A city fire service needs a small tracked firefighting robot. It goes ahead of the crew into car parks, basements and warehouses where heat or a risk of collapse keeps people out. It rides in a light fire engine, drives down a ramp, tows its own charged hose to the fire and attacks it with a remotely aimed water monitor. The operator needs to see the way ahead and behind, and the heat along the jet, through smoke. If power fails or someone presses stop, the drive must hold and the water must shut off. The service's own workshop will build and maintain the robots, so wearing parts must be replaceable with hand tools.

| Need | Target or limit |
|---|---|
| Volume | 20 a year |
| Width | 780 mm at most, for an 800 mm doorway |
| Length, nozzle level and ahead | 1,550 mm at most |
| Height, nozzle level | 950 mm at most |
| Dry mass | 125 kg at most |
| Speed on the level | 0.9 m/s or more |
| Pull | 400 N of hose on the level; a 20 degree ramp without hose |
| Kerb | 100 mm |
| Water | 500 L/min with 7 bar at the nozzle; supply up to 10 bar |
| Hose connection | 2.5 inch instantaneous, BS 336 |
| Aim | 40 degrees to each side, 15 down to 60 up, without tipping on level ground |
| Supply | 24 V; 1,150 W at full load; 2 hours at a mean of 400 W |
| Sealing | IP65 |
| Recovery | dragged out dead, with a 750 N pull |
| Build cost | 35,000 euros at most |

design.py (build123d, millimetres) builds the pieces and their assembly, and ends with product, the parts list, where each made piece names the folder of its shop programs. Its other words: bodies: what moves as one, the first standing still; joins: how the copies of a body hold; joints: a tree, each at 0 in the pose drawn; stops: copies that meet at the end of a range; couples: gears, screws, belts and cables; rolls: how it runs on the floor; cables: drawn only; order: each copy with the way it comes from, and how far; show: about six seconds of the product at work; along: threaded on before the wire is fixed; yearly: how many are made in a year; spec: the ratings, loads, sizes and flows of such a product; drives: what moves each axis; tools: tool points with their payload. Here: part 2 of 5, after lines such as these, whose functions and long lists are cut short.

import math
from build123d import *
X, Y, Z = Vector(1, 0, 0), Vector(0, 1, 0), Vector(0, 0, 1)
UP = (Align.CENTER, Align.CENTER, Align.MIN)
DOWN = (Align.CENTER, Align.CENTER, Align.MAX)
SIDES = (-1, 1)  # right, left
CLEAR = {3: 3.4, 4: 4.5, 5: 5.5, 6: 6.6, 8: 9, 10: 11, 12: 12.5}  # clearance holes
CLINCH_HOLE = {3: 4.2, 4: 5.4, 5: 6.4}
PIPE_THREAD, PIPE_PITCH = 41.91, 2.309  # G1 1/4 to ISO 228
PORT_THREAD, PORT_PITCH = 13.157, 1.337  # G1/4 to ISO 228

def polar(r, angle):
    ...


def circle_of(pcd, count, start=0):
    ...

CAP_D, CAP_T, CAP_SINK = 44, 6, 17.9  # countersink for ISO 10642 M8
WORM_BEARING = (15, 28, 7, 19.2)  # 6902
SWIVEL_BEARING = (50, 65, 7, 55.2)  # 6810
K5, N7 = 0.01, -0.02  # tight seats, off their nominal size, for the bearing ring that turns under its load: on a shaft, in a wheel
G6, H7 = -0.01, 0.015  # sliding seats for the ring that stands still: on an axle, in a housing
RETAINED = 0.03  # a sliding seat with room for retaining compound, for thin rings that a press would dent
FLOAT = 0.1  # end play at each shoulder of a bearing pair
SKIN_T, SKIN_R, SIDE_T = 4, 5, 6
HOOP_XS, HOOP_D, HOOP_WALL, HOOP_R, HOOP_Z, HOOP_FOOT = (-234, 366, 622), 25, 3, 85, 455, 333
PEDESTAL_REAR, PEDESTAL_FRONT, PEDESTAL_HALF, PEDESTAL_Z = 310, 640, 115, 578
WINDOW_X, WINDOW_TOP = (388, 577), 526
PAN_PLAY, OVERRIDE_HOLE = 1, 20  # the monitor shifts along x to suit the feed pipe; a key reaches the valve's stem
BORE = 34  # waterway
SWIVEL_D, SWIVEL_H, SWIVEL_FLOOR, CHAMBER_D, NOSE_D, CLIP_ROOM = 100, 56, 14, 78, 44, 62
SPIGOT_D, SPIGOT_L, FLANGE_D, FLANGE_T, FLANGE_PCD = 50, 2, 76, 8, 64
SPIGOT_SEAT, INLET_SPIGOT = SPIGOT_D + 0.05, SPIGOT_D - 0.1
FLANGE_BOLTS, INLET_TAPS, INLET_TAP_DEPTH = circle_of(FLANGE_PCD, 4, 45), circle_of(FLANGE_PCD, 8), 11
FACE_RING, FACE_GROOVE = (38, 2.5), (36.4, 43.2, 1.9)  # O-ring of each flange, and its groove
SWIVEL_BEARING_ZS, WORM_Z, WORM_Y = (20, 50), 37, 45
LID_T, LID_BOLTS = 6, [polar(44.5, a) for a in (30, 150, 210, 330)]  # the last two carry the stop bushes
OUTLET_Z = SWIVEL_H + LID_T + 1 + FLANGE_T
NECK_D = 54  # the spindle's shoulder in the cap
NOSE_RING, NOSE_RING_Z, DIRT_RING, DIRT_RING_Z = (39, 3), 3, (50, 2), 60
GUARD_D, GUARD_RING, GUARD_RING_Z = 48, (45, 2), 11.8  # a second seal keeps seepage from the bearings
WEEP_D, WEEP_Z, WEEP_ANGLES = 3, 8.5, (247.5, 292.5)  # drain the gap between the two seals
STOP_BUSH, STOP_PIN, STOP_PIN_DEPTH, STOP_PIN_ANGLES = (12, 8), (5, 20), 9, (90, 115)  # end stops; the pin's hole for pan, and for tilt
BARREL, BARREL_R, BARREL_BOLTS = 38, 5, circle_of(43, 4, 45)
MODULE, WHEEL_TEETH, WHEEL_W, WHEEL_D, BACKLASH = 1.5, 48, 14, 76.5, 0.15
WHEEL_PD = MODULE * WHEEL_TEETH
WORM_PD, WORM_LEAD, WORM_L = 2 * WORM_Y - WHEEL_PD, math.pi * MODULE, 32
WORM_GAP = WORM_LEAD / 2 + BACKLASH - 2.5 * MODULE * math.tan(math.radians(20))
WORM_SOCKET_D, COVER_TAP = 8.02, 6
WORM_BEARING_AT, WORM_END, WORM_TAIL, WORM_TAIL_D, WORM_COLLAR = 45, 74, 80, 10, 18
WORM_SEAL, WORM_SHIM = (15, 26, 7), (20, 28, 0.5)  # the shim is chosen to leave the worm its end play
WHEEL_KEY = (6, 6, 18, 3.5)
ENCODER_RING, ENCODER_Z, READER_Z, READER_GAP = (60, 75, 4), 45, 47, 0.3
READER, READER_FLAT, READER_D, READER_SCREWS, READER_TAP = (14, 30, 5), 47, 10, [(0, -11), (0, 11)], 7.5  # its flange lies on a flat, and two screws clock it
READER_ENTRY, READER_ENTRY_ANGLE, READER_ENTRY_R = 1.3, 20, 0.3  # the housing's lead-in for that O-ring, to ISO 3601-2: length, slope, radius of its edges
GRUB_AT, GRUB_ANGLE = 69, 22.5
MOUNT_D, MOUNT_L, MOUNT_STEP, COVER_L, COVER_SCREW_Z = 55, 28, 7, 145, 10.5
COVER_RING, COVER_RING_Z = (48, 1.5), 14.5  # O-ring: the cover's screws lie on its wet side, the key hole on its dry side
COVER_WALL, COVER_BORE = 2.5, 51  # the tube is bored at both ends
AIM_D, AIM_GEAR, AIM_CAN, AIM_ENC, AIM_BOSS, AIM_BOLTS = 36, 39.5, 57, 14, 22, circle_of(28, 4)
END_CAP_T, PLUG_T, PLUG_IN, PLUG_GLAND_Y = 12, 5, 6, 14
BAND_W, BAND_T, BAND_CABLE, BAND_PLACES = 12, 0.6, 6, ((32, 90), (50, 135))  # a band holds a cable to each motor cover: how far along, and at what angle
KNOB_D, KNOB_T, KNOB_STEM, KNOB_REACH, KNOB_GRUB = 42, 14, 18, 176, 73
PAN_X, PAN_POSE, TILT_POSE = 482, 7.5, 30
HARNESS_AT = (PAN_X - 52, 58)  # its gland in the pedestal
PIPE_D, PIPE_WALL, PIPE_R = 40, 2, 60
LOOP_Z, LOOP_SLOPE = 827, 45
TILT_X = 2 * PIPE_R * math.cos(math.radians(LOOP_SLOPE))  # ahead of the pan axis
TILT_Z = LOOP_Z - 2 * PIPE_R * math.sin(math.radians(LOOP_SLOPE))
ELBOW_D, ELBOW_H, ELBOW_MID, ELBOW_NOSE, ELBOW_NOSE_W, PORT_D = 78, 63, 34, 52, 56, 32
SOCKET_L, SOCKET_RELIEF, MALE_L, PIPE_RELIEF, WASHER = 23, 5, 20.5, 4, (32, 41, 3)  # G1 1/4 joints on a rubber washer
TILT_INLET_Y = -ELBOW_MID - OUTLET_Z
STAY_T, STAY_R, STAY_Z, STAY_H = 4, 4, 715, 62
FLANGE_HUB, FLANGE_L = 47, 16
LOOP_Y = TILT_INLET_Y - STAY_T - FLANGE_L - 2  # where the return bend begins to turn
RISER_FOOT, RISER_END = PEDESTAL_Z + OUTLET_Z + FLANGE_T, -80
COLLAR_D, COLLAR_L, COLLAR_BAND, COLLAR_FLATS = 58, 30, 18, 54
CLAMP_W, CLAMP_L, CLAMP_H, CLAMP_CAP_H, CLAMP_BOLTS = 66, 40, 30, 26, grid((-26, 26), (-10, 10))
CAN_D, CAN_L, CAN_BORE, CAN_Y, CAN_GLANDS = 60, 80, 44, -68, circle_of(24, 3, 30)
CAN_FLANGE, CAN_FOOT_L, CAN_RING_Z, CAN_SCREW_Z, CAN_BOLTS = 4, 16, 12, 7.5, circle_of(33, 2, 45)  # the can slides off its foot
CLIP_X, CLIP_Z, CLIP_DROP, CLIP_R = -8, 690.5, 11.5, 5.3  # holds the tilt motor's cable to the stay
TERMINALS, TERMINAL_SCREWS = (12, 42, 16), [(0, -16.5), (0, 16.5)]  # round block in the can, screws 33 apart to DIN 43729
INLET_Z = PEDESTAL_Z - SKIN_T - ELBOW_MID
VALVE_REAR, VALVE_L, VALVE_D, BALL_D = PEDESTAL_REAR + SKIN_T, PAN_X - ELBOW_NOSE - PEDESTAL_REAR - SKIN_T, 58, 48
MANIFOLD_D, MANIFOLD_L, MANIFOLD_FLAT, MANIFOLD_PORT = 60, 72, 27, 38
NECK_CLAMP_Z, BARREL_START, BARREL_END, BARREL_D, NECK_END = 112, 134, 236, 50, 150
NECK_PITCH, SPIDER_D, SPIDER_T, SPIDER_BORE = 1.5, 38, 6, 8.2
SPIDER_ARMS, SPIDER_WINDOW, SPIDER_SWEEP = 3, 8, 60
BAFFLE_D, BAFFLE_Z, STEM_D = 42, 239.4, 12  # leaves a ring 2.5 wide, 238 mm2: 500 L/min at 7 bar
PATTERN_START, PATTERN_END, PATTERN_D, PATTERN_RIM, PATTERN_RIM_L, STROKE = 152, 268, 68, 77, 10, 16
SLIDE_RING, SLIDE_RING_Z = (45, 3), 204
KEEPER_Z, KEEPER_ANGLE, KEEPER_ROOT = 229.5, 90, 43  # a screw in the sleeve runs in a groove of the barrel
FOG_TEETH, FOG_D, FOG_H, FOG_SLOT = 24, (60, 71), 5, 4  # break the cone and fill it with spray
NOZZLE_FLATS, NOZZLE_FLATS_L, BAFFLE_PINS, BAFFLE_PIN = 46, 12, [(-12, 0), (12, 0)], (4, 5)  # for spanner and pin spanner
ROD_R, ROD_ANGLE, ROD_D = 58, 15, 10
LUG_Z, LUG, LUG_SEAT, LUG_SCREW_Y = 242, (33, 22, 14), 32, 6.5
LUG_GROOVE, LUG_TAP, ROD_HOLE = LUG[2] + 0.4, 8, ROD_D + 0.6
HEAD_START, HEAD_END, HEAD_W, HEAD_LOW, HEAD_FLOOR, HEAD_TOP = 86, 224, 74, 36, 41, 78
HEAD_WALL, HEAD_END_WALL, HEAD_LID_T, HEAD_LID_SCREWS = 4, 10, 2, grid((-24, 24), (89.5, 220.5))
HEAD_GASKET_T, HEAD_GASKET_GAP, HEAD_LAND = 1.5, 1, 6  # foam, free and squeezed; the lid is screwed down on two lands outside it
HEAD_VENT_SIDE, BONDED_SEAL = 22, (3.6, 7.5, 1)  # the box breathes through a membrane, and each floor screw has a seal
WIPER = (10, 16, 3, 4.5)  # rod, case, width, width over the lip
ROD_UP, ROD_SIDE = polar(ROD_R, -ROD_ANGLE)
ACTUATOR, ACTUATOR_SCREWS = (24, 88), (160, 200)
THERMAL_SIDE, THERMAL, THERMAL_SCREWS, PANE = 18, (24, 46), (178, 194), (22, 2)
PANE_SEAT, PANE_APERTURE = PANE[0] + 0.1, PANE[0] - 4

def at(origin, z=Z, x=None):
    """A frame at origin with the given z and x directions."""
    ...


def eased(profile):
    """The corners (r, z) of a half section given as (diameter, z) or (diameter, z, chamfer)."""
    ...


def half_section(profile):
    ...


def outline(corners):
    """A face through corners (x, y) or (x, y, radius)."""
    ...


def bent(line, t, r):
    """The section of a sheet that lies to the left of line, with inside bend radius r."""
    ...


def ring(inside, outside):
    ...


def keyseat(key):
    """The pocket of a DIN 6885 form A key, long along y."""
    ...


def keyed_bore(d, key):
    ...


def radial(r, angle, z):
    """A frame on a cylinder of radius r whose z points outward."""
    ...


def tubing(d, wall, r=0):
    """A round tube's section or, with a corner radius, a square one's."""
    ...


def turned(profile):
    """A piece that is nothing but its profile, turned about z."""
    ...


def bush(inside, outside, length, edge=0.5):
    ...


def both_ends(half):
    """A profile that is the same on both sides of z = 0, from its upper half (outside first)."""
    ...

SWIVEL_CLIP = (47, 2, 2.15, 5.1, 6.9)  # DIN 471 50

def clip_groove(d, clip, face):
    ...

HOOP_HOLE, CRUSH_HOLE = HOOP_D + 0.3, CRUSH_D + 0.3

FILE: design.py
def make_pedestal():
    """A channel whose four legs straddle the two front hoops."""
    line = [(PEDESTAL_HALF, HOOP_Z), (PEDESTAL_HALF, PEDESTAL_Z), (-PEDESTAL_HALF, PEDESTAL_Z), (-PEDESTAL_HALF, HOOP_Z)]
    window = outline([(WINDOW_X[0], HOOP_Z), (WINDOW_X[1], HOOP_Z), (WINDOW_X[1], WINDOW_TOP, 10), (WINDOW_X[0], WINDOW_TOP, 10)])
    with BuildPart() as pedestal:
        extrude(Plane.YZ.offset(PEDESTAL_REAR) * bent(line, SKIN_T, SKIN_R), PEDESTAL_FRONT - PEDESTAL_REAR, X)
        with BuildSketch(Plane.XZ):
            add(window)
            with Locations(*[(x, HOOP_Z) for x in HOOP_XS[1:]]):
                Circle(HOOP_HOLE / 2)
        extrude(amount=PEDESTAL_HALF, both=True, mode=Mode.SUBTRACT)
        with BuildSketch(Plane.XY.offset(PEDESTAL_Z)), Locations((PAN_X, 0)):
            SlotCenterToCenter(2 * PAN_PLAY, SPIGOT_D + 0.4)
            with Locations(*FLANGE_BOLTS):
                SlotCenterToCenter(2 * PAN_PLAY, CLEAR[5])
        extrude(amount=-SKIN_T, mode=Mode.SUBTRACT)
        with Locations((*HARNESS_AT, PEDESTAL_Z)):
            Hole(10 / 2, SKIN_T)
        with Locations(at((VALVE_REAR + VALVE_L / 2, PEDESTAL_HALF, INLET_Z), Y)):
            Hole(OVERRIDE_HOLE / 2, SKIN_T)
    return pedestal.part


def make_pedestal_end():
    """Takes the pull of the hose. Its origin is on the feed pipe's axis."""
    half, top, low = PEDESTAL_HALF - SKIN_T, PEDESTAL_Z - SKIN_T - INLET_Z, -42
    with BuildPart() as end:
        extrude(outline([(-half, low, 3), (half, low, 3), (half, top, SKIN_R + 0.5), (-half, top, SKIN_R + 0.5)]), SKIN_T)
        Hole(PIPE_THREAD / 2 + 0.3)
    return end.part


# ======================================================================== Swivel gearbox
def swivel_plan():
    with BuildSketch(mode=Mode.PRIVATE) as plan:
        Circle(SWIVEL_D / 2)
        Rectangle(SWIVEL_D, WORM_Y + BARREL / 2, align=(Align.CENTER, Align.MIN))
    return plan.sketch


INLET_SPIGOT_L, NOSE_SEAT = SKIN_T + SPIGOT_L, -1
SWIVEL_JOURNAL, SWIVEL_SEAT, WORM_JOURNAL, WORM_SEAT = SWIVEL_BEARING[0] + K5, SWIVEL_BEARING[1] + RETAINED, WORM_BEARING[0] + K5, WORM_BEARING[1] + H7
CHAMBER_FLOOR = SWIVEL_BEARING_ZS[0] + SWIVEL_BEARING[2]
SWIVEL_INSIDE = [(CHAMBER_D, SWIVEL_H, 0.8), (CHAMBER_D, CHAMBER_FLOOR), (SWIVEL_SEAT, CHAMBER_FLOOR, 0.8), (SWIVEL_SEAT, SWIVEL_BEARING_ZS[0]), (CLIP_ROOM, SWIVEL_BEARING_ZS[0]),
                 (CLIP_ROOM, SWIVEL_FLOOR), (GUARD_D, SWIVEL_FLOOR, 0.8), (GUARD_D, WEEP_Z), (NOSE_D, WEEP_Z - 2), (NOSE_D, NOSE_SEAT), (BORE, NOSE_SEAT), (BORE, -INLET_SPIGOT_L)]
SWIVEL_BLANK = [(SWIVEL_D, -INLET_SPIGOT_L), (SWIVEL_D, SWIVEL_H), *SWIVEL_INSIDE]
BARREL_LOW, LID_TAP_DEPTH, BARREL_TAP_DEPTH, WORM_BORE_LEAD = WORM_Z - BARREL / 2, 14, 11, 0.6
NIPPLE_AT, READER_AT = at((0, WORM_Y + BARREL / 2, WORM_Z), Y), radial(READER_FLAT, 270, READER_Z)
READER_MOUTH = READER_D + 2 * READER_ENTRY * math.tan(math.radians(READER_ENTRY_ANGLE))
READER_BORE = [(0, -12), (READER_D / 2, -12), (READER_D / 2, -READER_ENTRY, READER_ENTRY_R), (READER_MOUTH / 2, 0, READER_ENTRY_R), (READER[0] / 2, 0), (0, 1)]
WEEPS = [radial(SWIVEL_D / 2, a, WEEP_Z) for a in WEEP_ANGLES]


def worm_end(s):
    return at((s * SWIVEL_D / 2, WORM_Y, WORM_Z), X * s, Y)


def make_swivel_housing():
    with BuildPart() as reader_bore:
        revolve(Plane.XZ * outline(READER_BORE), Axis.Z)
    with BuildPart() as housing:
        extrude(Plane.XY.offset(BARREL_LOW) * swivel_plan(), BARREL)
        fillet(housing.edges().filter_by(Axis.X).group_by(Axis.Y)[-1], BARREL_R)
        Cylinder(SWIVEL_D / 2, BARREL_LOW, align=UP)
        Cylinder(INLET_SPIGOT / 2, INLET_SPIGOT_L, align=DOWN)
        with BuildSketch(Plane.XZ):
            Polygon(*eased(SWIVEL_BLANK)[2:], (0, -INLET_SPIGOT_L), (0, SWIVEL_H), align=None)
        revolve(axis=Axis.Z, mode=Mode.SUBTRACT)
        with Locations(*WEEPS):
            Hole(WEEP_D / 2, (SWIVEL_D - NOSE_D) / 2 + 1)
        with Locations(worm_end(1)):
            Hole(WORM_SEAT / 2, SWIVEL_D)
        with Locations(*[worm_end(s) for s in SIDES]):
            Cone(WORM_SEAT / 2, WORM_SEAT / 2 + WORM_BORE_LEAD, WORM_BORE_LEAD, align=DOWN, mode=Mode.SUBTRACT)
            with Locations(*BARREL_BOLTS):
                Hole(3 / 2, BARREL_TAP_DEPTH)
        with Locations(*[(*p, SWIVEL_H) for p in LID_BOLTS]):
            Hole(5 / 2, LID_TAP_DEPTH)
        with Locations(*INLET_TAPS):
            Hole(5 / 2, INLET_TAP_DEPTH)
        with Locations(NIPPLE_AT):
            Hole(6 / 2, BARREL / 2)
        with Locations(READER_AT):
            Box(READER[0] + 1, SWIVEL_D, 10, align=UP, mode=Mode.SUBTRACT)
            add(reader_bore.part, mode=Mode.SUBTRACT)
            with Locations(*READER_SCREWS):
                Hole(3 / 2, READER_TAP)
    return housing.part


def ring_groove(d, root, z, width):
    return [(d, z - width / 2), (root, z - width / 2), (root, z + width / 2), (d, z + width / 2)]


BEARING_TOP = SWIVEL_BEARING_ZS[1] + SWIVEL_BEARING[2]
SWIVEL_CAP_PROFILE = [(SWIVEL_SEAT, SWIVEL_BEARING_ZS[1], 0.4), (CHAMBER_D - 0.05, SWIVEL_BEARING_ZS[1], 0.8), (CHAMBER_D - 0.05, SWIVEL_H), (SWIVEL_D, SWIVEL_H, 0.3),
                      (SWIVEL_D, SWIVEL_H + LID_T, 0.8), (NECK_D + 0.2, SWIVEL_H + LID_T, 0.5), (NECK_D + 0.2, BEARING_TOP + 0.6), (61, BEARING_TOP + 0.6),
                      (61, BEARING_TOP + FLOAT), (SWIVEL_SEAT, BEARING_TOP + FLOAT)]
SPINDLE_PROFILE = [(BORE, NOSE_SEAT + 0.5, 0.5), (NOSE_D - 0.1, NOSE_SEAT + 0.5, 0.8), *ring_groove(NOSE_D - 0.1, 38.8, NOSE_RING_Z, 4), (NOSE_D - 0.1, WEEP_Z + 0.5),
                   (GUARD_D - 0.1, WEEP_Z + 0.5, 0.5), *ring_groove(GUARD_D - 0.1, 44.6, GUARD_RING_Z, 2.6), (GUARD_D - 0.1, SWIVEL_FLOOR + 0.5),
                   (SWIVEL_JOURNAL, SWIVEL_FLOOR + 0.5, 0.8), *clip_groove(SWIVEL_JOURNAL, SWIVEL_CLIP, SWIVEL_BEARING_ZS[0]), (SWIVEL_JOURNAL, BEARING_TOP),
                   (NECK_D, BEARING_TOP, 0.4), *ring_groove(NECK_D, 50.9, DIRT_RING_Z, 2.6), (NECK_D, OUTLET_Z - FLANGE_T), (FLANGE_D, OUTLET_Z - FLANGE_T, 0.5),
                   (FLANGE_D, OUTLET_Z, 0.5), (INLET_SPIGOT, OUTLET_Z), (INLET_SPIGOT, OUTLET_Z + SPIGOT_L, 0.4), (BORE, OUTLET_Z + SPIGOT_L, 0.5)]


STOP_PINS = [radial(FLANGE_D / 2, a, OUTLET_Z - FLANGE_T / 2) for a in STOP_PIN_ANGLES]
STOP_PIN_HOLE, STOP_SEAT = STOP_PIN_DEPTH + 3, STOP_BUSH[1] - 5  # the screw's head is flush in the bush
STOP_BUSH_PROFILE = [(CLEAR[5], 0), (STOP_BUSH[0], 0), (*STOP_BUSH, 0.3), (9, STOP_BUSH[1]), (9, STOP_SEAT), (CLEAR[5], STOP_SEAT)]


def make_stop_bush():
    return turned(STOP_BUSH_PROFILE)


def make_swivel_cap():
    with BuildPart() as cap:
        revolve(half_section(SWIVEL_CAP_PROFILE), Axis.Z)
        with Locations(*LID_BOLTS):
            Hole(CLEAR[5] / 2)
    return cap.part


def make_spindle():
    with BuildPart() as spindle:
        revolve(half_section(SPINDLE_PROFILE), Axis.Z)
        with Locations(*FLANGE_BOLTS):
            Hole(5 / 2)
        with Locations(*STOP_PINS):
            Hole(STOP_PIN[0] / 2, STOP_PIN_HOLE)
        extrude(Plane((SWIVEL_BEARING[0] / 2 - WHEEL_KEY[3], 0, WORM_Z), Y, X) * keyseat(WHEEL_KEY), WHEEL_KEY[1], mode=Mode.SUBTRACT)
    return spindle.part


WHEEL_BORE, WHEEL_LIP = SWIVEL_BEARING[0] + 0.08, 55


WORM_WHEEL_PROFILE = [(WHEEL_BORE, CHAMBER_FLOOR, 0.4), (WHEEL_LIP, CHAMBER_FLOOR), (WHEEL_LIP, CHAMBER_FLOOR + 1), (ENCODER_RING[0], CHAMBER_FLOOR + 1), (ENCODER_RING[0], WORM_Z - WHEEL_W / 2),
                      (WHEEL_D, WORM_Z - WHEEL_W / 2), (WHEEL_D, WORM_Z + WHEEL_W / 2), (64, WORM_Z + WHEEL_W / 2), (64, ENCODER_Z), (ENCODER_RING[0] - 0.06, ENCODER_Z),
                      (ENCODER_RING[0] - 0.06, SWIVEL_BEARING_ZS[1] - 1, 0.3), (WHEEL_LIP, SWIVEL_BEARING_ZS[1] - 1), (WHEEL_LIP, SWIVEL_BEARING_ZS[1]), (WHEEL_BORE, SWIVEL_BEARING_ZS[1], 0.4)]


def tooth_space(z):
    """What the worm, lying on +x, sweeps out of the wheel at z from the wheel's middle plane."""
    pitch, slope, rise = WHEEL_PD / 2, math.tan(math.radians(20)), WORM_LEAD / math.tau
    deepest = math.sqrt((WORM_PD / 2 + 1.25 * MODULE) ** 2 - z**2)

    def flank(u, s):
        """The wheel's point that meets the thread's flank s at u from the worm's axis."""
        r, x = math.hypot(u, z), WORM_Y - u
        y = rise * math.atan2(z, u) + s * ((WORM_LEAD + BACKLASH) / 4 - (r - WORM_PD / 2) * slope)
        touch = y if u == deepest else (pitch - x) / (rise * z / r**2 + s * slope * u / r)
        return polar(math.hypot(x, touch), math.degrees(math.atan2(touch, x) - (touch - y) / pitch))

    reaches = (deepest, (deepest + WORM_Y - WHEEL_D / 2) / 2, WORM_Y - WHEEL_D / 2 - 0.1)
    near, far = [[flank(u, s) for u in reaches] for s in SIDES]
    with BuildSketch(Plane.XY.offset(WORM_Z + z), mode=Mode.PRIVATE) as space:
        with BuildLine():
            ThreePointArc(*near)
            Line(near[-1], far[-1])
            ThreePointArc(*far[::-1])
            Line(far[0], near[0])
        make_face()
    return space.sketch


def make_worm_wheel():
    """Throated round the worm, so the teeth bear along a line. One tooth is centred on +x."""
    sections = [tooth_space(k * (WHEEL_W + 0.4) / 4) for k in range(-2, 3)]
    with BuildPart() as space:
        loft(sections)
    with BuildPart() as wheel:
        revolve(half_section(WORM_WHEEL_PROFILE), Axis.Z)
        with Locations((0, 0, WORM_Z)):
            Torus(WORM_Y, WORM_PD / 2 - MODULE, mode=Mode.SUBTRACT)
        with PolarLocations(0, WHEEL_TEETH, 180 / WHEEL_TEETH):
            add(space.part, mode=Mode.SUBTRACT)
        extrude(keyed_bore(WHEEL_BORE, WHEEL_KEY), SWIVEL_H, mode=Mode.SUBTRACT)
    return wheel.part


WORM_TIP, WORM_ROOT, WORM_RELIEF, WORM_SOCKET = WORM_PD + 2 * MODULE, WORM_PD - 2.5 * MODULE, 10, 18
CAP_FACE = SWIVEL_D / 2 + END_CAP_T
TAIL_FLAT, TAIL_FLAT_L, TAIL_FLAT_ANGLE = 4, 14, 90


def worm_profile(journal):
    return [(0, -WORM_TAIL), (WORM_TAIL_D - 0.03, -WORM_TAIL, 0.5), (WORM_TAIL_D - 0.03, -CAP_FACE - 1), (journal, -CAP_FACE - 1, 0.8), (journal, -WORM_BEARING_AT),
            (WORM_COLLAR, -WORM_BEARING_AT), (WORM_COLLAR, -WORM_L / 2 - WORM_RELIEF), (WORM_ROOT - 0.4, -WORM_L / 2 - WORM_RELIEF), (WORM_ROOT - 0.4, -WORM_L / 2),
            (WORM_TIP, -WORM_L / 2), (WORM_TIP, WORM_L / 2), (WORM_ROOT - 0.4, WORM_L / 2), (WORM_ROOT - 0.4, WORM_L / 2 + WORM_RELIEF), (WORM_COLLAR, WORM_L / 2 + WORM_RELIEF),
            (WORM_COLLAR, WORM_BEARING_AT), (journal, WORM_BEARING_AT), (journal, WORM_END, 0.5),
            (WORM_SOCKET_D, WORM_END, 0.4), (WORM_SOCKET_D, WORM_END - WORM_SOCKET), (0, WORM_END - WORM_SOCKET)]


def make_worm():
    """Single start, right hand. At z = 0 the groove faces -x."""
    out = WORM_TIP / 2 + 0.5
    mouth = WORM_GAP / 2 + (out - WORM_ROOT / 2) * math.tan(math.radians(20))
    section = Plane.XZ * outline([(WORM_ROOT / 2, -WORM_GAP / 2), (out, -mouth), (out, mouth), (WORM_ROOT / 2, WORM_GAP / 2)])
    turn = Solid.sweep(section.face(), Wire(Edge.make_helix(WORM_LEAD, WORM_LEAD, WORM_PD / 2)), is_frenet=True)
    with BuildPart() as worm:
        revolve(half_section(worm_profile(WORM_JOURNAL)), Axis.Z)
        for k in range(-4, 5):
            add(Pos(0, 0, (k - 0.5) * WORM_LEAD) * turn, mode=Mode.SUBTRACT)
        with Locations(radial(WORM_JOURNAL / 2, GRUB_ANGLE, GRUB_AT)):
            Hole(4 / 2, 5)
        with Locations(radial(TAIL_FLAT, TAIL_FLAT_ANGLE, -WORM_TAIL)):  # flat for the hand knob
            Box(TAIL_FLAT_L, WORM_TAIL_D, WORM_TAIL_D, align=(Align.MIN, Align.CENTER, Align.MIN), mode=Mode.SUBTRACT)
    return worm.part


BEARING_OUT = WORM_BEARING_AT + WORM_BEARING[2] - SWIVEL_D / 2  # the worm's bearings stand out and centre cap and mount
WORM_SEAL_FLOOR = END_CAP_T - 2
END_CAP_BORES = [(WORM_BEARING[1] + 0.05, BEARING_OUT + WORM_SHIM[2] + FLOAT), (WORM_SEAL[1], WORM_SEAL_FLOOR), (WORM_BEARING[0] + 2, END_CAP_T)]


def make_worm_end_cap():
    with BuildPart() as cap:
        with BuildSketch():
            RectangleRounded(BARREL, BARREL, BARREL_R)
        extrude(amount=END_CAP_T)
        for d, depth in END_CAP_BORES:
            Hole(d / 2, depth)
        with Locations(*BARREL_BOLTS):
            Hole(CLEAR[3] / 2)
    return cap.part


COVER_SEAT, COVER_SCREW_ANGLES, MOUNT_SINK = COVER_BORE - 0.1, (GRUB_ANGLE + 90, GRUB_ANGLE + 270), (6, 8)
MOTOR_MOUNT_PROFILE = [(WORM_BEARING[1] + 0.05, 0, 0.3), (MOUNT_D, 0, 1.5), (MOUNT_D, MOUNT_STEP, 0.3), (COVER_SEAT, MOUNT_STEP),
                       *ring_groove(COVER_SEAT, 48.6, COVER_RING_Z, 2), (COVER_SEAT, MOUNT_L, 0.6), (AIM_BOSS + 0.1, MOUNT_L, 0.3),
                       (AIM_BOSS + 0.1, MOUNT_L - 3), (20.5, MOUNT_L - 3), (20.5, BEARING_OUT), (WORM_BEARING[1] + 0.05, BEARING_OUT)]


def make_motor_mount():
    with BuildPart() as mount:
        revolve(half_section(MOTOR_MOUNT_PROFILE), Axis.Z)
        with Locations(*BARREL_BOLTS, *AIM_BOLTS):
            Hole(CLEAR[3] / 2)
        with Locations(*AIM_BOLTS):
            Hole(MOUNT_SINK[0] / 2, MOUNT_SINK[1])
        with Locations(radial(MOUNT_D / 2, GRUB_ANGLE, GRUB_AT - SWIVEL_D / 2)):  # the key reaches the worm's set screw here
            Hole(CLEAR[4] / 2, 20)
        with Locations(*[radial(COVER_SEAT / 2, a, COVER_SCREW_Z) for a in COVER_SCREW_ANGLES]):
            Hole(3 / 2, COVER_TAP)
    return mount.part


MOTOR_COVER_PROFILE = [(COVER_BORE, 0, 0.4), (MOUNT_D, 0), (MOUNT_D, COVER_L), (COVER_BORE, COVER_L, 0.4), (COVER_BORE, COVER_L - PLUG_IN - 1), (MOUNT_D - 2 * COVER_WALL, COVER_L - PLUG_IN - 2),
                       (MOUNT_D - 2 * COVER_WALL, MOUNT_L - MOUNT_STEP + 2), (COVER_BORE, MOUNT_L - MOUNT_STEP + 1)]


def make_motor_cover():
    with BuildPart() as cover:
        revolve(half_section(MOTOR_COVER_PROFILE), Axis.Z)
        with Locations(*[radial(MOUNT_D / 2, a, COVER_SCREW_Z - MOUNT_STEP) for a in COVER_SCREW_ANGLES]):
            Hole(CLEAR[3] / 2, 2 * COVER_WALL)
    return cover.part


COVER_PLUG_PROFILE = [(0, -PLUG_IN), (COVER_SEAT, -PLUG_IN, 0.6), (COVER_SEAT, 0), (MOUNT_D, 0, 0.3), (MOUNT_D, PLUG_T, 2), (0, PLUG_T)]


def make_cover_plug():
    with BuildPart() as plug:
        revolve(half_section(COVER_PLUG_PROFILE), Axis.Z)
        with Locations((-PLUG_GLAND_Y, 0)):
            Hole(10 / 2)
    return plug.part


KNOB_L, KNOB_SOCKET = KNOB_REACH - CAP_FACE - 2, WORM_TAIL - CAP_FACE - 1
HAND_KNOB_PROFILE = [(WORM_TAIL_D, 0, 0.4), (KNOB_STEM, 0, 0.8), (KNOB_STEM, KNOB_L - KNOB_T), (KNOB_D, KNOB_L - KNOB_T, 2), (KNOB_D, KNOB_L, 2), (0, KNOB_L), (0, KNOB_SOCKET), (WORM_TAIL_D, KNOB_SOCKET)]
KNOB_FLUTES, KNOB_FLUTE_D, KNOB_SCREW_AT = circle_of(KNOB_D + 6, 6), 14, radial(KNOB_STEM / 2, 0, KNOB_GRUB - CAP_FACE - 2)


def make_hand_knob():
    with BuildPart() as knob:
        revolve(half_section(HAND_KNOB_PROFILE), Axis.Z)
        with Locations(*KNOB_FLUTES):
            Hole(KNOB_FLUTE_D / 2)
        with Locations(KNOB_SCREW_AT):
            Hole(4 / 2, KNOB_STEM / 2)
    return knob.part


# ======================================================================== Waterway
def elbow_plan():
    """Round the flange, with straight flanks out to the port's nose."""
    r, nose = ELBOW_D / 2, Vector(ELBOW_NOSE, ELBOW_NOSE_W / 2)
    touch = math.degrees(math.atan2(nose.Y, nose.X) + math.acos(r / nose.length))
    with BuildSketch(mode=Mode.PRIVATE) as plan:
        with BuildLine():
            CenterArc((0, 0), r, touch, 360 - 2 * touch)
            Polyline(polar(r, -touch), (nose.X, -nose.Y), (nose.X, nose.Y), polar(r, touch))
        make_face()
    return plan.sketch


def pipe_socket(mouth):
    """A G1 1/4 socket from its mouth inward: thread, relief, and the seat of the washer."""
    relief = mouth - SOCKET_L + SOCKET_RELIEF
    return [(PIPE_THREAD, mouth, 0.5), (PIPE_THREAD, relief), (PIPE_THREAD + 0.6, relief), (PIPE_THREAD + 0.6, mouth - SOCKET_L), (PORT_D, mouth - SOCKET_L)]


def pipe_end(shoulder, way, length=MALE_L):
    """A G1 1/4 male end from its shoulder to its tip: relief, then thread."""
    return [(38.5, shoulder), (38.5, shoulder + PIPE_RELIEF * way), (PIPE_THREAD, shoulder + PIPE_RELIEF * way), (PIPE_THREAD, shoulder + length * way, 1.5), (PORT_D, shoulder + length * way, 0.5)]


ELBOW_PORT = [(0, ELBOW_NOSE), (PIPE_THREAD + 1, ELBOW_NOSE), (PIPE_THREAD, ELBOW_NOSE - 0.5), *pipe_socket(ELBOW_NOSE)[1:], (PORT_D, 0), (0, 0)]
ELBOW_DEPTH, ELBOW_EDGE = ELBOW_MID + 18, 2


def make_elbow():
    with BuildPart() as elbow:
        extrude(elbow_plan(), ELBOW_H)
        chamfer(elbow.edges().group_by(Axis.Z)[-1], ELBOW_EDGE)
        Hole(SPIGOT_SEAT / 2, SPIGOT_L)
        extrude(Plane.XY.offset(SPIGOT_L) * ring(*FACE_GROOVE[:2]), FACE_GROOVE[2], mode=Mode.SUBTRACT)
        Hole(BORE / 2, ELBOW_DEPTH)
        revolve(at((0, 0, ELBOW_MID), X, Y) * half_section(ELBOW_PORT), Axis((0, 0, ELBOW_MID), X), mode=Mode.SUBTRACT)
        with Locations(*FLANGE_BOLTS):
            Hole(CLEAR[5] / 2)
    return elbow.part


PIPE_SEAT = PIPE_D + 0.4
PIPE_FLANGE_PROFILE = [(SPIGOT_SEAT, 0, 0.3), (FLANGE_D, 0, 0.5), (FLANGE_D, FLANGE_T, 0.8), (FLANGE_HUB, FLANGE_T), (FLANGE_HUB, FLANGE_L, 0.5), (PIPE_SEAT, FLANGE_L, 0.5),
                       (PIPE_SEAT, FLANGE_T), (BORE, FLANGE_T), (BORE, SPIGOT_L + FACE_GROOVE[2]), (FACE_GROOVE[1], SPIGOT_L + FACE_GROOVE[2]), (FACE_GROOVE[1], SPIGOT_L), (SPIGOT_SEAT, SPIGOT_L)]
COLLAR_PROFILE = both_ends([(COLLAR_D, COLLAR_BAND / 2, 1), (FLANGE_HUB, COLLAR_BAND / 2), (FLANGE_HUB, COLLAR_L / 2, 0.5), (PIPE_SEAT, COLLAR_L / 2, 0.5), (PIPE_SEAT, 2), (BORE, 2)])


def make_pipe_flange():
    with BuildPart() as flange:
        revolve(half_section(PIPE_FLANGE_PROFILE), Axis.Z)
        with Locations(*FLANGE_BOLTS):
            Hole(CLEAR[5] / 2)
    return flange.part


def flats(sides, across):
    with BuildSketch(mode=Mode.PRIVATE) as face:
        RegularPolygon(across / 2, sides, major_radius=False, rotation=180 / sides)
    return face.sketch


def with_flats(profile, sides, across, start, end):
    """A turned piece with spanner flats between two heights."""
    waste = Plane.XY.offset(start) * (Circle(across) - flats(sides, across))
    with BuildPart() as piece:
        revolve(half_section(profile), Axis.Z)
        extrude(waste, end - start, Z, mode=Mode.SUBTRACT)
    return piece.part


def make_weld_collar():
    return with_flats(COLLAR_PROFILE, 8, COLLAR_FLATS, -COLLAR_L / 2, COLLAR_L / 2)


COLLAR_Y = RISER_END - 2


def make_riser():
    section = Plane.XY.offset(RISER_FOOT) * tubing(PIPE_D, PIPE_WALL)
    with BuildPart() as riser:
        with BuildLine(Plane.YZ) as path:
            FilletPolyline((0, RISER_FOOT), (0, LOOP_Z), (RISER_END, LOOP_Z), radius=PIPE_R)
        sweep(section, path.line)
    return riser.part


BEND_LEGS = (COLLAR_Y - 2 - LOOP_Y, FLANGE_L - FLANGE_T + 2)


def make_return_bend():
    """Half a turn in the xy plane; the long leg, from the riser, lies on the y axis."""
    section = Plane.XZ.offset(-BEND_LEGS[0]) * tubing(PIPE_D, PIPE_WALL)
    with BuildPart() as bend:
        with BuildLine() as path:
            Line((0, BEND_LEGS[0]), (0, 0))
            CenterArc((PIPE_R, 0), PIPE_R, 180, 180)
            Line((2 * PIPE_R, 0), (2 * PIPE_R, BEND_LEGS[1]))
        sweep(section, path.line)
    return bend.part


CLAMP_GAP = 0.5  # each half stands off the parting plane, so the screws squeeze the pipe


def half_clamp(height, hole):
    """The pipe lies along y through the origin."""
    with BuildPart() as clamp:
        with BuildSketch(Plane.XY.offset(CLAMP_GAP)):
            RectangleRounded(CLAMP_W, CLAMP_L, 4)
        extrude(amount=height - CLAMP_GAP)
        Cylinder(PIPE_D / 2, CLAMP_L, rotation=(90, 0, 0), mode=Mode.SUBTRACT)
        with Locations(*CLAMP_BOLTS):
            Hole(hole / 2)
    return clamp.part


def make_clamp_saddle():
    return half_clamp(CLAMP_H, 5)


def make_clamp_cap():
    return half_clamp(CLAMP_CAP_H, CLEAR[5])


STAY_X, STAY_Y, CAN_WIRE = -CLAMP_H - STAY_T, TILT_INLET_Y - STAY_T, 10
CLIP_AT = at((CLIP_X, STAY_Y, CLIP_Z), -Y, Z)


def make_tilt_stay():
    """Ties the tilt gearbox to the riser, and carries the junction can."""
    low, top, knee = STAY_Z - STAY_H / 2, STAY_Z + STAY_H / 2, 10
    arm = outline([(knee, low), (TILT_X, TILT_Z - FLANGE_D / 2), (TILT_X, TILT_Z + 30), (knee + 30, top), (knee, top)])
    with BuildPart() as stay:
        extrude(Plane.XY.offset(low) * bent([(STAY_X, CLAMP_W / 2 + 2), (STAY_X, STAY_Y), (knee, STAY_Y)], STAY_T, STAY_R), STAY_H, Z)
        with BuildSketch(Plane.XZ.offset(-TILT_INLET_Y)):
            add(arm)
            with Locations((TILT_X, TILT_Z)):
                Circle(FLANGE_D / 2 + 2)
                Circle(SPIGOT_D / 2 + 0.2, mode=Mode.SUBTRACT)
                with Locations(*INLET_TAPS[::2]):
                    Circle(CLEAR[5] / 2, mode=Mode.SUBTRACT)
        extrude(amount=STAY_T)
        with Locations(*[at((STAY_X, y, STAY_Z + z), X) for y, z in CLAMP_BOLTS]):
            Hole(CLEAR[5] / 2, STAY_T)
        with Locations(at((STAY_X, CAN_Y, STAY_Z), -X, -Y)):
            Hole(CAN_WIRE / 2, STAY_T)
            with Locations(*CAN_BOLTS):
                Hole(CLEAR[4] / 2, STAY_T)
        with Locations(CLIP_AT):
            Hole(5 / 2, STAY_T)
    return stay.part


CAN_END, CAN_TAP, CAN_SCREW_TAP, CAN_SCREW_ANGLES = 8, 12, 8, (0, 180)
CAN_FOOT_PROFILE = [(TERMINALS[0], 0, 0.5), (CAN_D, 0, 0.5), (CAN_D, CAN_FLANGE, 0.3), (COVER_SEAT, CAN_FLANGE), *ring_groove(COVER_SEAT, 48.6, CAN_RING_Z, 2),
                    (COVER_SEAT, CAN_FOOT_L, 0.6), (TERMINALS[0], CAN_FOOT_L, 0.5)]
JUNCTION_CAN_PROFILE = [(COVER_BORE, CAN_FLANGE, 0.8), (CAN_D, CAN_FLANGE, 0.3), (CAN_D, CAN_L - 16), (CAN_D - 6, CAN_L - 5), (CAN_D - 16, CAN_L), (0, CAN_L), (0, CAN_L - CAN_END),
                        (CAN_BORE, CAN_L - CAN_END), (CAN_BORE, CAN_FOOT_L + 1), (COVER_BORE, CAN_FOOT_L + 1)]


def can_screws(d):
    return [radial(d / 2, a, CAN_SCREW_Z) for a in CAN_SCREW_ANGLES]


def make_can_foot():
    """Stays on the stay with the terminals. All its tapped holes are blind."""
    with BuildPart() as foot:
        revolve(half_section(CAN_FOOT_PROFILE), Axis.Z)
        with Locations(*CAN_BOLTS, *[(*p, CAN_FOOT_L) for p in TERMINAL_SCREWS]):
            Hole(4 / 2, CAN_TAP)
        with Locations(*can_screws(COVER_SEAT)):
            Hole(3 / 2, CAN_SCREW_TAP)
    return foot.part

def make_junction_can():
    with BuildPart() as can:
        revolve(half_section(JUNCTION_CAN_PROFILE), Axis.Z)
        with Locations(*can_screws(CAN_D)):
            Hole(CLEAR[3] / 2, (CAN_D - CAN_BORE) / 2)
        with Locations(*[(*p, CAN_L) for p in CAN_GLANDS]):
            Hole(10 / 2, CAN_END)
    return can.part


MANIFOLD_PROFILE = [*pipe_end(0, -1, MALE_L + SKIN_T)[::-1], (MANIFOLD_D, 0, 1.5), (MANIFOLD_D, MANIFOLD_L, 1.5), *pipe_end(MANIFOLD_L, 1)]
MANIFOLD_ANGLES, MANIFOLD_FLAT_L = (0, 90, 180), 28


def make_inlet_manifold():
    """z runs rearward from the pedestal. Two ports feed the sprinklers, one takes the pressure sensor."""
    with BuildPart() as manifold:
        revolve(half_section(MANIFOLD_PROFILE), Axis.Z)
        with Locations(*[radial(MANIFOLD_FLAT, a, MANIFOLD_PORT) for a in MANIFOLD_ANGLES]):
            Box(MANIFOLD_FLAT_L, MANIFOLD_D, 10, align=UP, mode=Mode.SUBTRACT)
            Hole(PORT_THREAD / 2, 14)
    return manifold.part


# ======================================================================== Nozzle: x is its top
NECK_COLLAR_END = ELBOW_NOSE + 14
NOZZLE_NECK_PROFILE = [*pipe_end(ELBOW_NOSE, -1)[::-1], (52, ELBOW_NOSE, 0.5), (52, NECK_COLLAR_END, 3), (PIPE_D, NECK_COLLAR_END), (PIPE_D, BARREL_START - 1),
                       (37.6, BARREL_START - 1), (37.6, BARREL_START + 2), (PIPE_D, BARREL_START + 2), (PIPE_D, NECK_END, 1), (PORT_D, NECK_END, 0.5)]
BARREL_THREAD_END, KEEPER_GROOVE = NECK_END - 1, (KEEPER_Z - STROKE / 2, STROKE + 6)
NOZZLE_BARREL_PROFILE = [(PIPE_D, BARREL_START, 0.5), (BARREL_D, BARREL_START, 0.8), *ring_groove(BARREL_D, 45.2, SLIDE_RING_Z, 4), *ring_groove(BARREL_D, KEEPER_ROOT, *KEEPER_GROOVE),
                         (BARREL_D, BARREL_END, 1), (38, BARREL_END), (PORT_D, BARREL_END - 3), (PORT_D, NECK_END + SPIDER_T), (SPIDER_D + 0.2, NECK_END + SPIDER_T), (SPIDER_D + 0.2, NECK_END + 2), (PIPE_D + 0.5, NECK_END + 2),
                         (PIPE_D + 0.5, BARREL_THREAD_END), (PIPE_D, BARREL_THREAD_END)]
STEM_START, STEM_SHOULDER, BAFFLE_FACE = NECK_END - 13, NECK_END + SPIDER_T, BAFFLE_Z + 7
BAFFLE_PROFILE = [(0, STEM_START), (8, STEM_START, 0.8), (8, STEM_SHOULDER - 3), (6.4, STEM_SHOULDER - 3), (6.4, STEM_SHOULDER), (STEM_D, STEM_SHOULDER, 0.5), (STEM_D, BAFFLE_Z - 14),
                  (BAFFLE_D - 2, BAFFLE_Z + 2), (BAFFLE_D, BAFFLE_Z + 2), (BAFFLE_D, BAFFLE_FACE), (0, BAFFLE_FACE)]
PATTERN_BORE = BARREL_D + 0.12
PATTERN_SLEEVE_PROFILE = [(PATTERN_BORE, PATTERN_START, 1.2), (PATTERN_D, PATTERN_START, 3), (PATTERN_D, PATTERN_END - PATTERN_RIM_L), (PATTERN_RIM, PATTERN_END - PATTERN_RIM_L, 1.5),
                          (PATTERN_RIM, PATTERN_END, 2), (FOG_D[0], PATTERN_END), (FOG_D[0], PATTERN_END - FOG_H), (PATTERN_BORE, PATTERN_END - PATTERN_RIM_L)]
LUG_MID, KEEPER_AT = LUG_Z + LUG[2] / 2, radial(PATTERN_D / 2, KEEPER_ANGLE, KEEPER_Z)
FOG_RUN = (FOG_D[0] / 2 - FOG_SLOT, (FOG_D[1] - FOG_SLOT) / 2)  # the centres of a slot between two teeth


def make_nozzle_neck():
    return with_flats(NOZZLE_NECK_PROFILE, 6, NOZZLE_FLATS, ELBOW_NOSE, NECK_COLLAR_END)


def make_nozzle_barrel():
    return with_flats(NOZZLE_BARREL_PROFILE, 6, NOZZLE_FLATS, BARREL_START, BARREL_START + NOZZLE_FLATS_L)


def make_baffle():
    with BuildPart() as baffle:
        revolve(half_section(BAFFLE_PROFILE), Axis.Z)
        with Locations(*[(*p, BAFFLE_FACE) for p in BAFFLE_PINS]):
            Hole(BAFFLE_PIN[0] / 2, BAFFLE_PIN[1])
    return baffle.part


SPIDER_PROFILE = bush(SPIDER_BORE, SPIDER_D, SPIDER_T, 0.3)
SPIDER_WINDOW_R = (PORT_D - SPIDER_WINDOW) / 2


def spider_window():
    with BuildSketch(mode=Mode.PRIVATE) as window:
        with BuildLine(mode=Mode.PRIVATE):
            middle = CenterArc((0, 0), SPIDER_WINDOW_R, -SPIDER_SWEEP / 2, SPIDER_SWEEP)
        SlotArc(middle, SPIDER_WINDOW)
    return window.sketch


def make_spider():
    """Three arms, 4 wide at their waists, carry the baffle's stem."""
    window = spider_window()
    with BuildPart() as spider:
        revolve(half_section(SPIDER_PROFILE), Axis.Z)
        with BuildSketch():
            with PolarLocations(0, SPIDER_ARMS):
                add(window)
        extrude(amount=SPIDER_T, mode=Mode.SUBTRACT)
    return spider.part


def make_pattern_sleeve():
    with BuildPart() as sleeve:
        revolve(half_section(PATTERN_SLEEVE_PROFILE), Axis.Z)
        with Locations(radial(LUG_SEAT, 0, LUG_MID)):
            Box(LUG_GROOVE, PATTERN_D, 10, align=UP, mode=Mode.SUBTRACT)
            with Locations((0, -LUG_SCREW_Y), (0, LUG_SCREW_Y)):
                Hole(4 / 2, LUG_TAP + 2)
        with Locations(KEEPER_AT):
            Hole(5 / 2, (PATTERN_D - KEEPER_ROOT) / 2)
        with BuildSketch(Plane.XY.offset(PATTERN_END)), PolarLocations(sum(FOG_RUN) / 2, FOG_TEETH):
            SlotCenterToCenter(FOG_RUN[1] - FOG_RUN[0], FOG_SLOT)
        extrude(amount=-FOG_H, mode=Mode.SUBTRACT)
    return sleeve.part


def make_sleeve_lug():
    """Stands on z = 0; the actuator's rod meets it along x."""
    with BuildPart() as lug:
        with BuildSketch():
            RectangleRounded(LUG[2], LUG[1], 2)
        extrude(amount=LUG[0])
        with Locations((0, -LUG_SCREW_Y), (0, LUG_SCREW_Y)):
            Hole(CLEAR[4] / 2)
        with Locations(at((0, 0, ROD_R - LUG_SEAT), X)):
            Hole(CLEAR[5] / 2)
    return lug.part


HEAD_L, HEAD_MID, HEAD_FOOT_END = HEAD_END - HEAD_START, (HEAD_START + HEAD_END) / 2, NECK_CLAMP_Z + CLAMP_L / 2
HEAD_POCKET, HEAD_POCKET_R, HEAD_TAP, HEAD_FOOT_TAP = (HEAD_L - 2 * HEAD_END_WALL, HEAD_W - 2 * HEAD_WALL), 5.5, 10, 18
HEAD_SEAT_L = HEAD_L - 2 * HEAD_LAND
WIPER_SEAT = WIPER[1] - 0.04
HEAD_FLOOR_HOLES = [(x, ROD_SIDE) for x in ACTUATOR_SCREWS] + [(x, THERMAL_SIDE) for x in THERMAL_SCREWS]
HEAD_FOOT_HOLES = [(NECK_CLAMP_Z + x, y) for y, x in CLAMP_BOLTS]
HEAD_LID_TAPS = [(x, y) for y, x in HEAD_LID_SCREWS]
HEAD_GLAND, HEAD_VENT = [at((HEAD_START, y, ROD_UP), -X, Y) for y in (0, HEAD_VENT_SIDE)]


def head_foot():
    with BuildSketch(mode=Mode.PRIVATE) as face, Locations((NECK_CLAMP_Z, 0)):
        RectangleRounded(CLAMP_L, CLAMP_W, 4)
    return face.sketch


def make_head_box():
    """Holds the thermal camera and the pattern actuator. Its foot is half of the neck's clamp, tapped blind. x runs with the jet and z up from it."""
    foot = head_foot()
    with BuildPart() as box:
        with BuildSketch(Plane.XY.offset(CLAMP_H)):
            with Locations((HEAD_MID, 0)):
                RectangleRounded(HEAD_L, HEAD_W, 6)
        extrude(amount=HEAD_TOP - CLAMP_H)
        extrude(Plane.XY.offset(CLAMP_GAP) * foot, CLAMP_H - CLAMP_GAP)
        with Locations((NECK_CLAMP_Z, 0)):
            Cylinder(PIPE_D / 2, CLAMP_L, rotation=(0, 90, 0), mode=Mode.SUBTRACT)
        with Locations((HEAD_FOOT_END, 0, HEAD_LOW)):  # room for the sleeve
            Box(HEAD_L, HEAD_W, HEAD_LOW, align=(Align.MIN, Align.CENTER, Align.MAX), mode=Mode.SUBTRACT)
        with BuildSketch(Plane.XY.offset(HEAD_FLOOR)):
            with Locations((HEAD_MID, 0)):
                RectangleRounded(*HEAD_POCKET, HEAD_POCKET_R)
        extrude(amount=HEAD_TOP, mode=Mode.SUBTRACT)
        with Locations((HEAD_MID, 0, HEAD_TOP)):  # the gasket's seat
            Box(HEAD_SEAT_L, HEAD_W, HEAD_GASKET_GAP, align=DOWN, mode=Mode.SUBTRACT)
        with Locations(*HEAD_FLOOR_HOLES):
            Hole(CLEAR[3] / 2)
        with Locations(*[(*p, CLAMP_GAP) for p in HEAD_FOOT_HOLES]):
            Hole(5 / 2, HEAD_FOOT_TAP)
        with Locations(*[(*p, HEAD_TOP) for p in HEAD_LID_TAPS]):
            Hole(3 / 2, HEAD_TAP)
        with Locations(at((HEAD_END, ROD_SIDE, ROD_UP), X)):
            CounterBoreHole(ROD_HOLE / 2, WIPER_SEAT / 2, WIPER[2], HEAD_END_WALL)
        with Locations(at((HEAD_END, THERMAL_SIDE, ROD_UP), X)):
            CounterBoreHole(PANE_APERTURE / 2, PANE_SEAT / 2, PANE[1], HEAD_END_WALL)
        for place, d in ((HEAD_GLAND, 10), (HEAD_VENT, 6)):
            with Locations(place):
                Hole(d / 2, HEAD_END_WALL)
    return box.part


def make_head_lid():
    with BuildPart() as lid:
        with BuildSketch():
            with Locations((HEAD_MID, 0)):
                RectangleRounded(HEAD_L, HEAD_W, 6)
        extrude(amount=HEAD_LID_T)
        with Locations(*HEAD_LID_TAPS):
            Hole(CLEAR[3] / 2)
    return lid.part


def make_head_gasket():
    with BuildPart() as gasket:
        with BuildSketch():
            with Locations((HEAD_MID, 0)):
                RectangleRounded(HEAD_SEAT_L, HEAD_W, 1)
                RectangleRounded(HEAD_SEAT_L - 10, HEAD_W - 10, 4, mode=Mode.SUBTRACT)
        extrude(amount=HEAD_GASKET_T)
    return gasket.part


# ======================================================================== Bought parts
def prism(sides, across, height, z=0):
    """A regular prism by its number of sides and its size across flats."""
    with BuildPart(mode=Mode.PRIVATE) as piece:
        with BuildSketch(Plane.XY.offset(z)):
            RegularPolygon(across / 2, sides, major_radius=False)
        extrude(amount=height)
    return piece.part


HEADS = {"ISO4762": {3: (5.5, 3, 2.5), 4: (7, 4, 3), 5: (8.5, 5, 4), 6: (10, 6, 5), 8: (13, 8, 6), 10: (16, 10, 8)},
         "ISO7380": {3: (5.7, 1.65, 2), 4: (7.6, 2.2, 2.5), 5: (9.5, 2.75, 3), 6: (10.5, 3.3, 4)}}  # diameter, height, key
BLIND_THREAD = 8.5
NUTS = {8: (13, 6.8, 9.2), 10: (16, 8.4)}  # across flats, hexagon, with the nylon ring


def make_screw(standard, d, length):
    head, high, key = HEADS[standard][d]
    crown = [(head, high, 0.1 * d)] if standard == "ISO4762" else [(head, 0.15 * high), (0.8 * head, 0.65 * high), (0.5 * head, high)]
    with BuildPart() as screw:
        revolve(half_section([(0, -length), (d, -length, 0.1 * d), (d, 0), (head, 0), *crown, (0, high)]), Axis.Z)
        add(prism(6, key, high, 0.45 * high), mode=Mode.SUBTRACT)
    return screw.part


def make_countersunk_screw(length):
    with BuildPart() as screw:
        revolve(half_section([(0, -length), (8, -length, 0.8), (8, (8 - CAP_SINK) / 2), (CAP_SINK, 0), (0, 0)]), Axis.Z)
        add(prism(6, 5, 3.5, -3.5), mode=Mode.SUBTRACT)
    return screw.part


def make_hex_bolt(d, length, across, high, flange=0):
    with BuildPart() as bolt:
        Cylinder(d / 2, length, align=DOWN)
        add(prism(6, across, high))
        if flange:
            revolve(half_section([(0, 0), (flange, 0), (flange, 1.1), (across - 1, 2.4), (0, 2.4)]), Axis.Z)
    return bolt.part


def make_nut(d, across, high, top=0):
    with BuildPart() as nut:
        add(prism(6, across, high))
        if top:
            Cylinder(0.46 * across, top, align=UP)
        Hole(d / 2)
    return nut.part


def make_set_screw(d, length):
    with BuildPart() as screw:
        revolve(half_section([(0, -length), (d, -length, 0.5), (d, 0), (0, 0)]), Axis.Z)
        add(prism(6, d / 2, 1.5, -1.5), mode=Mode.SUBTRACT)
    return screw.part


def make_tapping_screw():
    with BuildPart() as screw:
        revolve(half_section([(0, -13), (0.8, -13), (4.2, -9.6), (4.2, 0), (8, 0), (8, 2), (5.2, 3.5), (0, 3.5)]), Axis.Z)
        with Locations((0, 0, 3.5)):
            Box(4.2, 0.9, 3, mode=Mode.SUBTRACT)
            Box(0.9, 4.2, 3, mode=Mode.SUBTRACT)
    return screw.part


def make_clinch_nut(d):
    return turned([(d, -0.9), (CLINCH_HOLE[d], -0.9), (CLINCH_HOLE[d], 0), ({4: 7.9, 5: 8.7}[d], 0), ({4: 7.9, 5: 8.7}[d], 2), (d, 2)])


def make_blind_nut():
    """Self-clinching M5 with a closed end."""
    return turned([(5, -0.9), (CLINCH_HOLE[5], -0.9), (CLINCH_HOLE[5], 0), (7.95, 0), (7.95, 1.1), (6.35, 1.1), (6.35, 11.2, 0.5), (0, 11.2), (0, BLIND_THREAD), (5, BLIND_THREAD)])


def make_rod_wiper():
    rod, case, w, lip = WIPER
    return turned([(rod + 3, 0), (case, 0, 0.3), (case, w), (rod + 3, w), (rod + 1, lip), (rod, lip), (rod, lip - 0.5), (rod + 3, 1.5)])


def make_plain_ring(inside, outside, length):
    with BuildPart() as piece:
        extrude(ring(inside, outside), length)
    return piece.part


def make_o_ring(bore, cord):
    with BuildPart() as piece:
        Torus((bore + cord) / 2, cord / 2)
    return piece.part


def make_inner_ring(bearing):
    return turned(bush(bearing[0], bearing[3], bearing[2], 0.3))


def make_outer_ring(bearing):
    return turned(bush(bearing[3] + 0.6, bearing[1], bearing[2], 0.3))


def make_circlip(clip):
    groove, t, _, wide, lug = clip
    with BuildPart() as piece:
        with BuildSketch():
            with Locations((0, 0.2 * wide)):
                Circle(groove / 2 + 0.8 * wide)
            Rectangle(groove / 8 + 11, groove / 2 + lug, align=(Align.CENTER, Align.MAX))
            Circle(groove / 2 + lug, mode=Mode.INTERSECT)
            Circle(groove / 2, mode=Mode.SUBTRACT)
            Rectangle(groove / 8 + 1, groove, align=(Align.CENTER, Align.MAX), mode=Mode.SUBTRACT)
            with Locations(*[(s * (groove / 16 + 3), -groove / 2 - lug / 2 + 0.6) for s in SIDES]):
                Circle(1, mode=Mode.SUBTRACT)
        extrude(amount=t)
    return piece.part


def make_key(key):
    with BuildPart() as piece:
        with BuildSketch():
            SlotOverall(key[2], key[0])
        extrude(amount=key[1])
        chamfer(piece.edges().group_by(Axis.Z)[0] + piece.edges().group_by(Axis.Z)[-1], 0.3)
    return piece.part


def make_shaft_seal(seal):
    """Its rubber case is 0.2 over the bore that it is sold for."""
    d, bore, w = seal
    case = bore - (bore - d) / 5
    return turned([(d, 0.3), (d + 4, 0), (bore + 0.2, 0, 0.5), (bore + 0.2, w, 0.5), (case, w), (case, 2), (d + 5, 2), (d + 5, w - 0.5), (d + 3, w - 0.5), (d, 5), (d + 2.5, 2), (d, 0.8)])


def make_stop_pin():
    d, length = STOP_PIN
    return turned([(0, 0), (d + K5, 0, 0.5), (d + K5, length, 0.5), (0, length)])


def make_cable_band():
    """Goes round a motor cover, and on +x round the cable; its buckle lies opposite."""
    eye = (MOUNT_D + BAND_CABLE) / 2 + BAND_T
    with BuildPart() as band:
        with BuildSketch():
            Circle(MOUNT_D / 2 + BAND_T)
            with Locations((eye, 0)):
                Circle(BAND_CABLE / 2 + 2 * BAND_T)
                Circle(BAND_CABLE / 2, mode=Mode.SUBTRACT)
            with Locations((-MOUNT_D / 2, 0)):
                RectangleRounded(5, 12, 1)
            Circle(MOUNT_D / 2, mode=Mode.SUBTRACT)
        extrude(amount=BAND_W / 2, both=True)
    return band.part


CLIP_T = 1.6


def make_cable_clip():
    """Its screw stands at the origin, and the cable runs along y."""
    with BuildPart() as clip:
        with BuildSketch(Plane.XZ):
            with Locations((-CLIP_DROP, 0)):
                Rectangle(CLIP_DROP + 6, CLIP_T, align=Align.MIN)
            with Locations((-CLIP_DROP, CLIP_R)):
                Circle(CLIP_R)
                Circle(BAND_CABLE / 2, mode=Mode.SUBTRACT)
        extrude(amount=BAND_W / 2, both=True)
        Hole(5.3 / 2)
    return clip.part
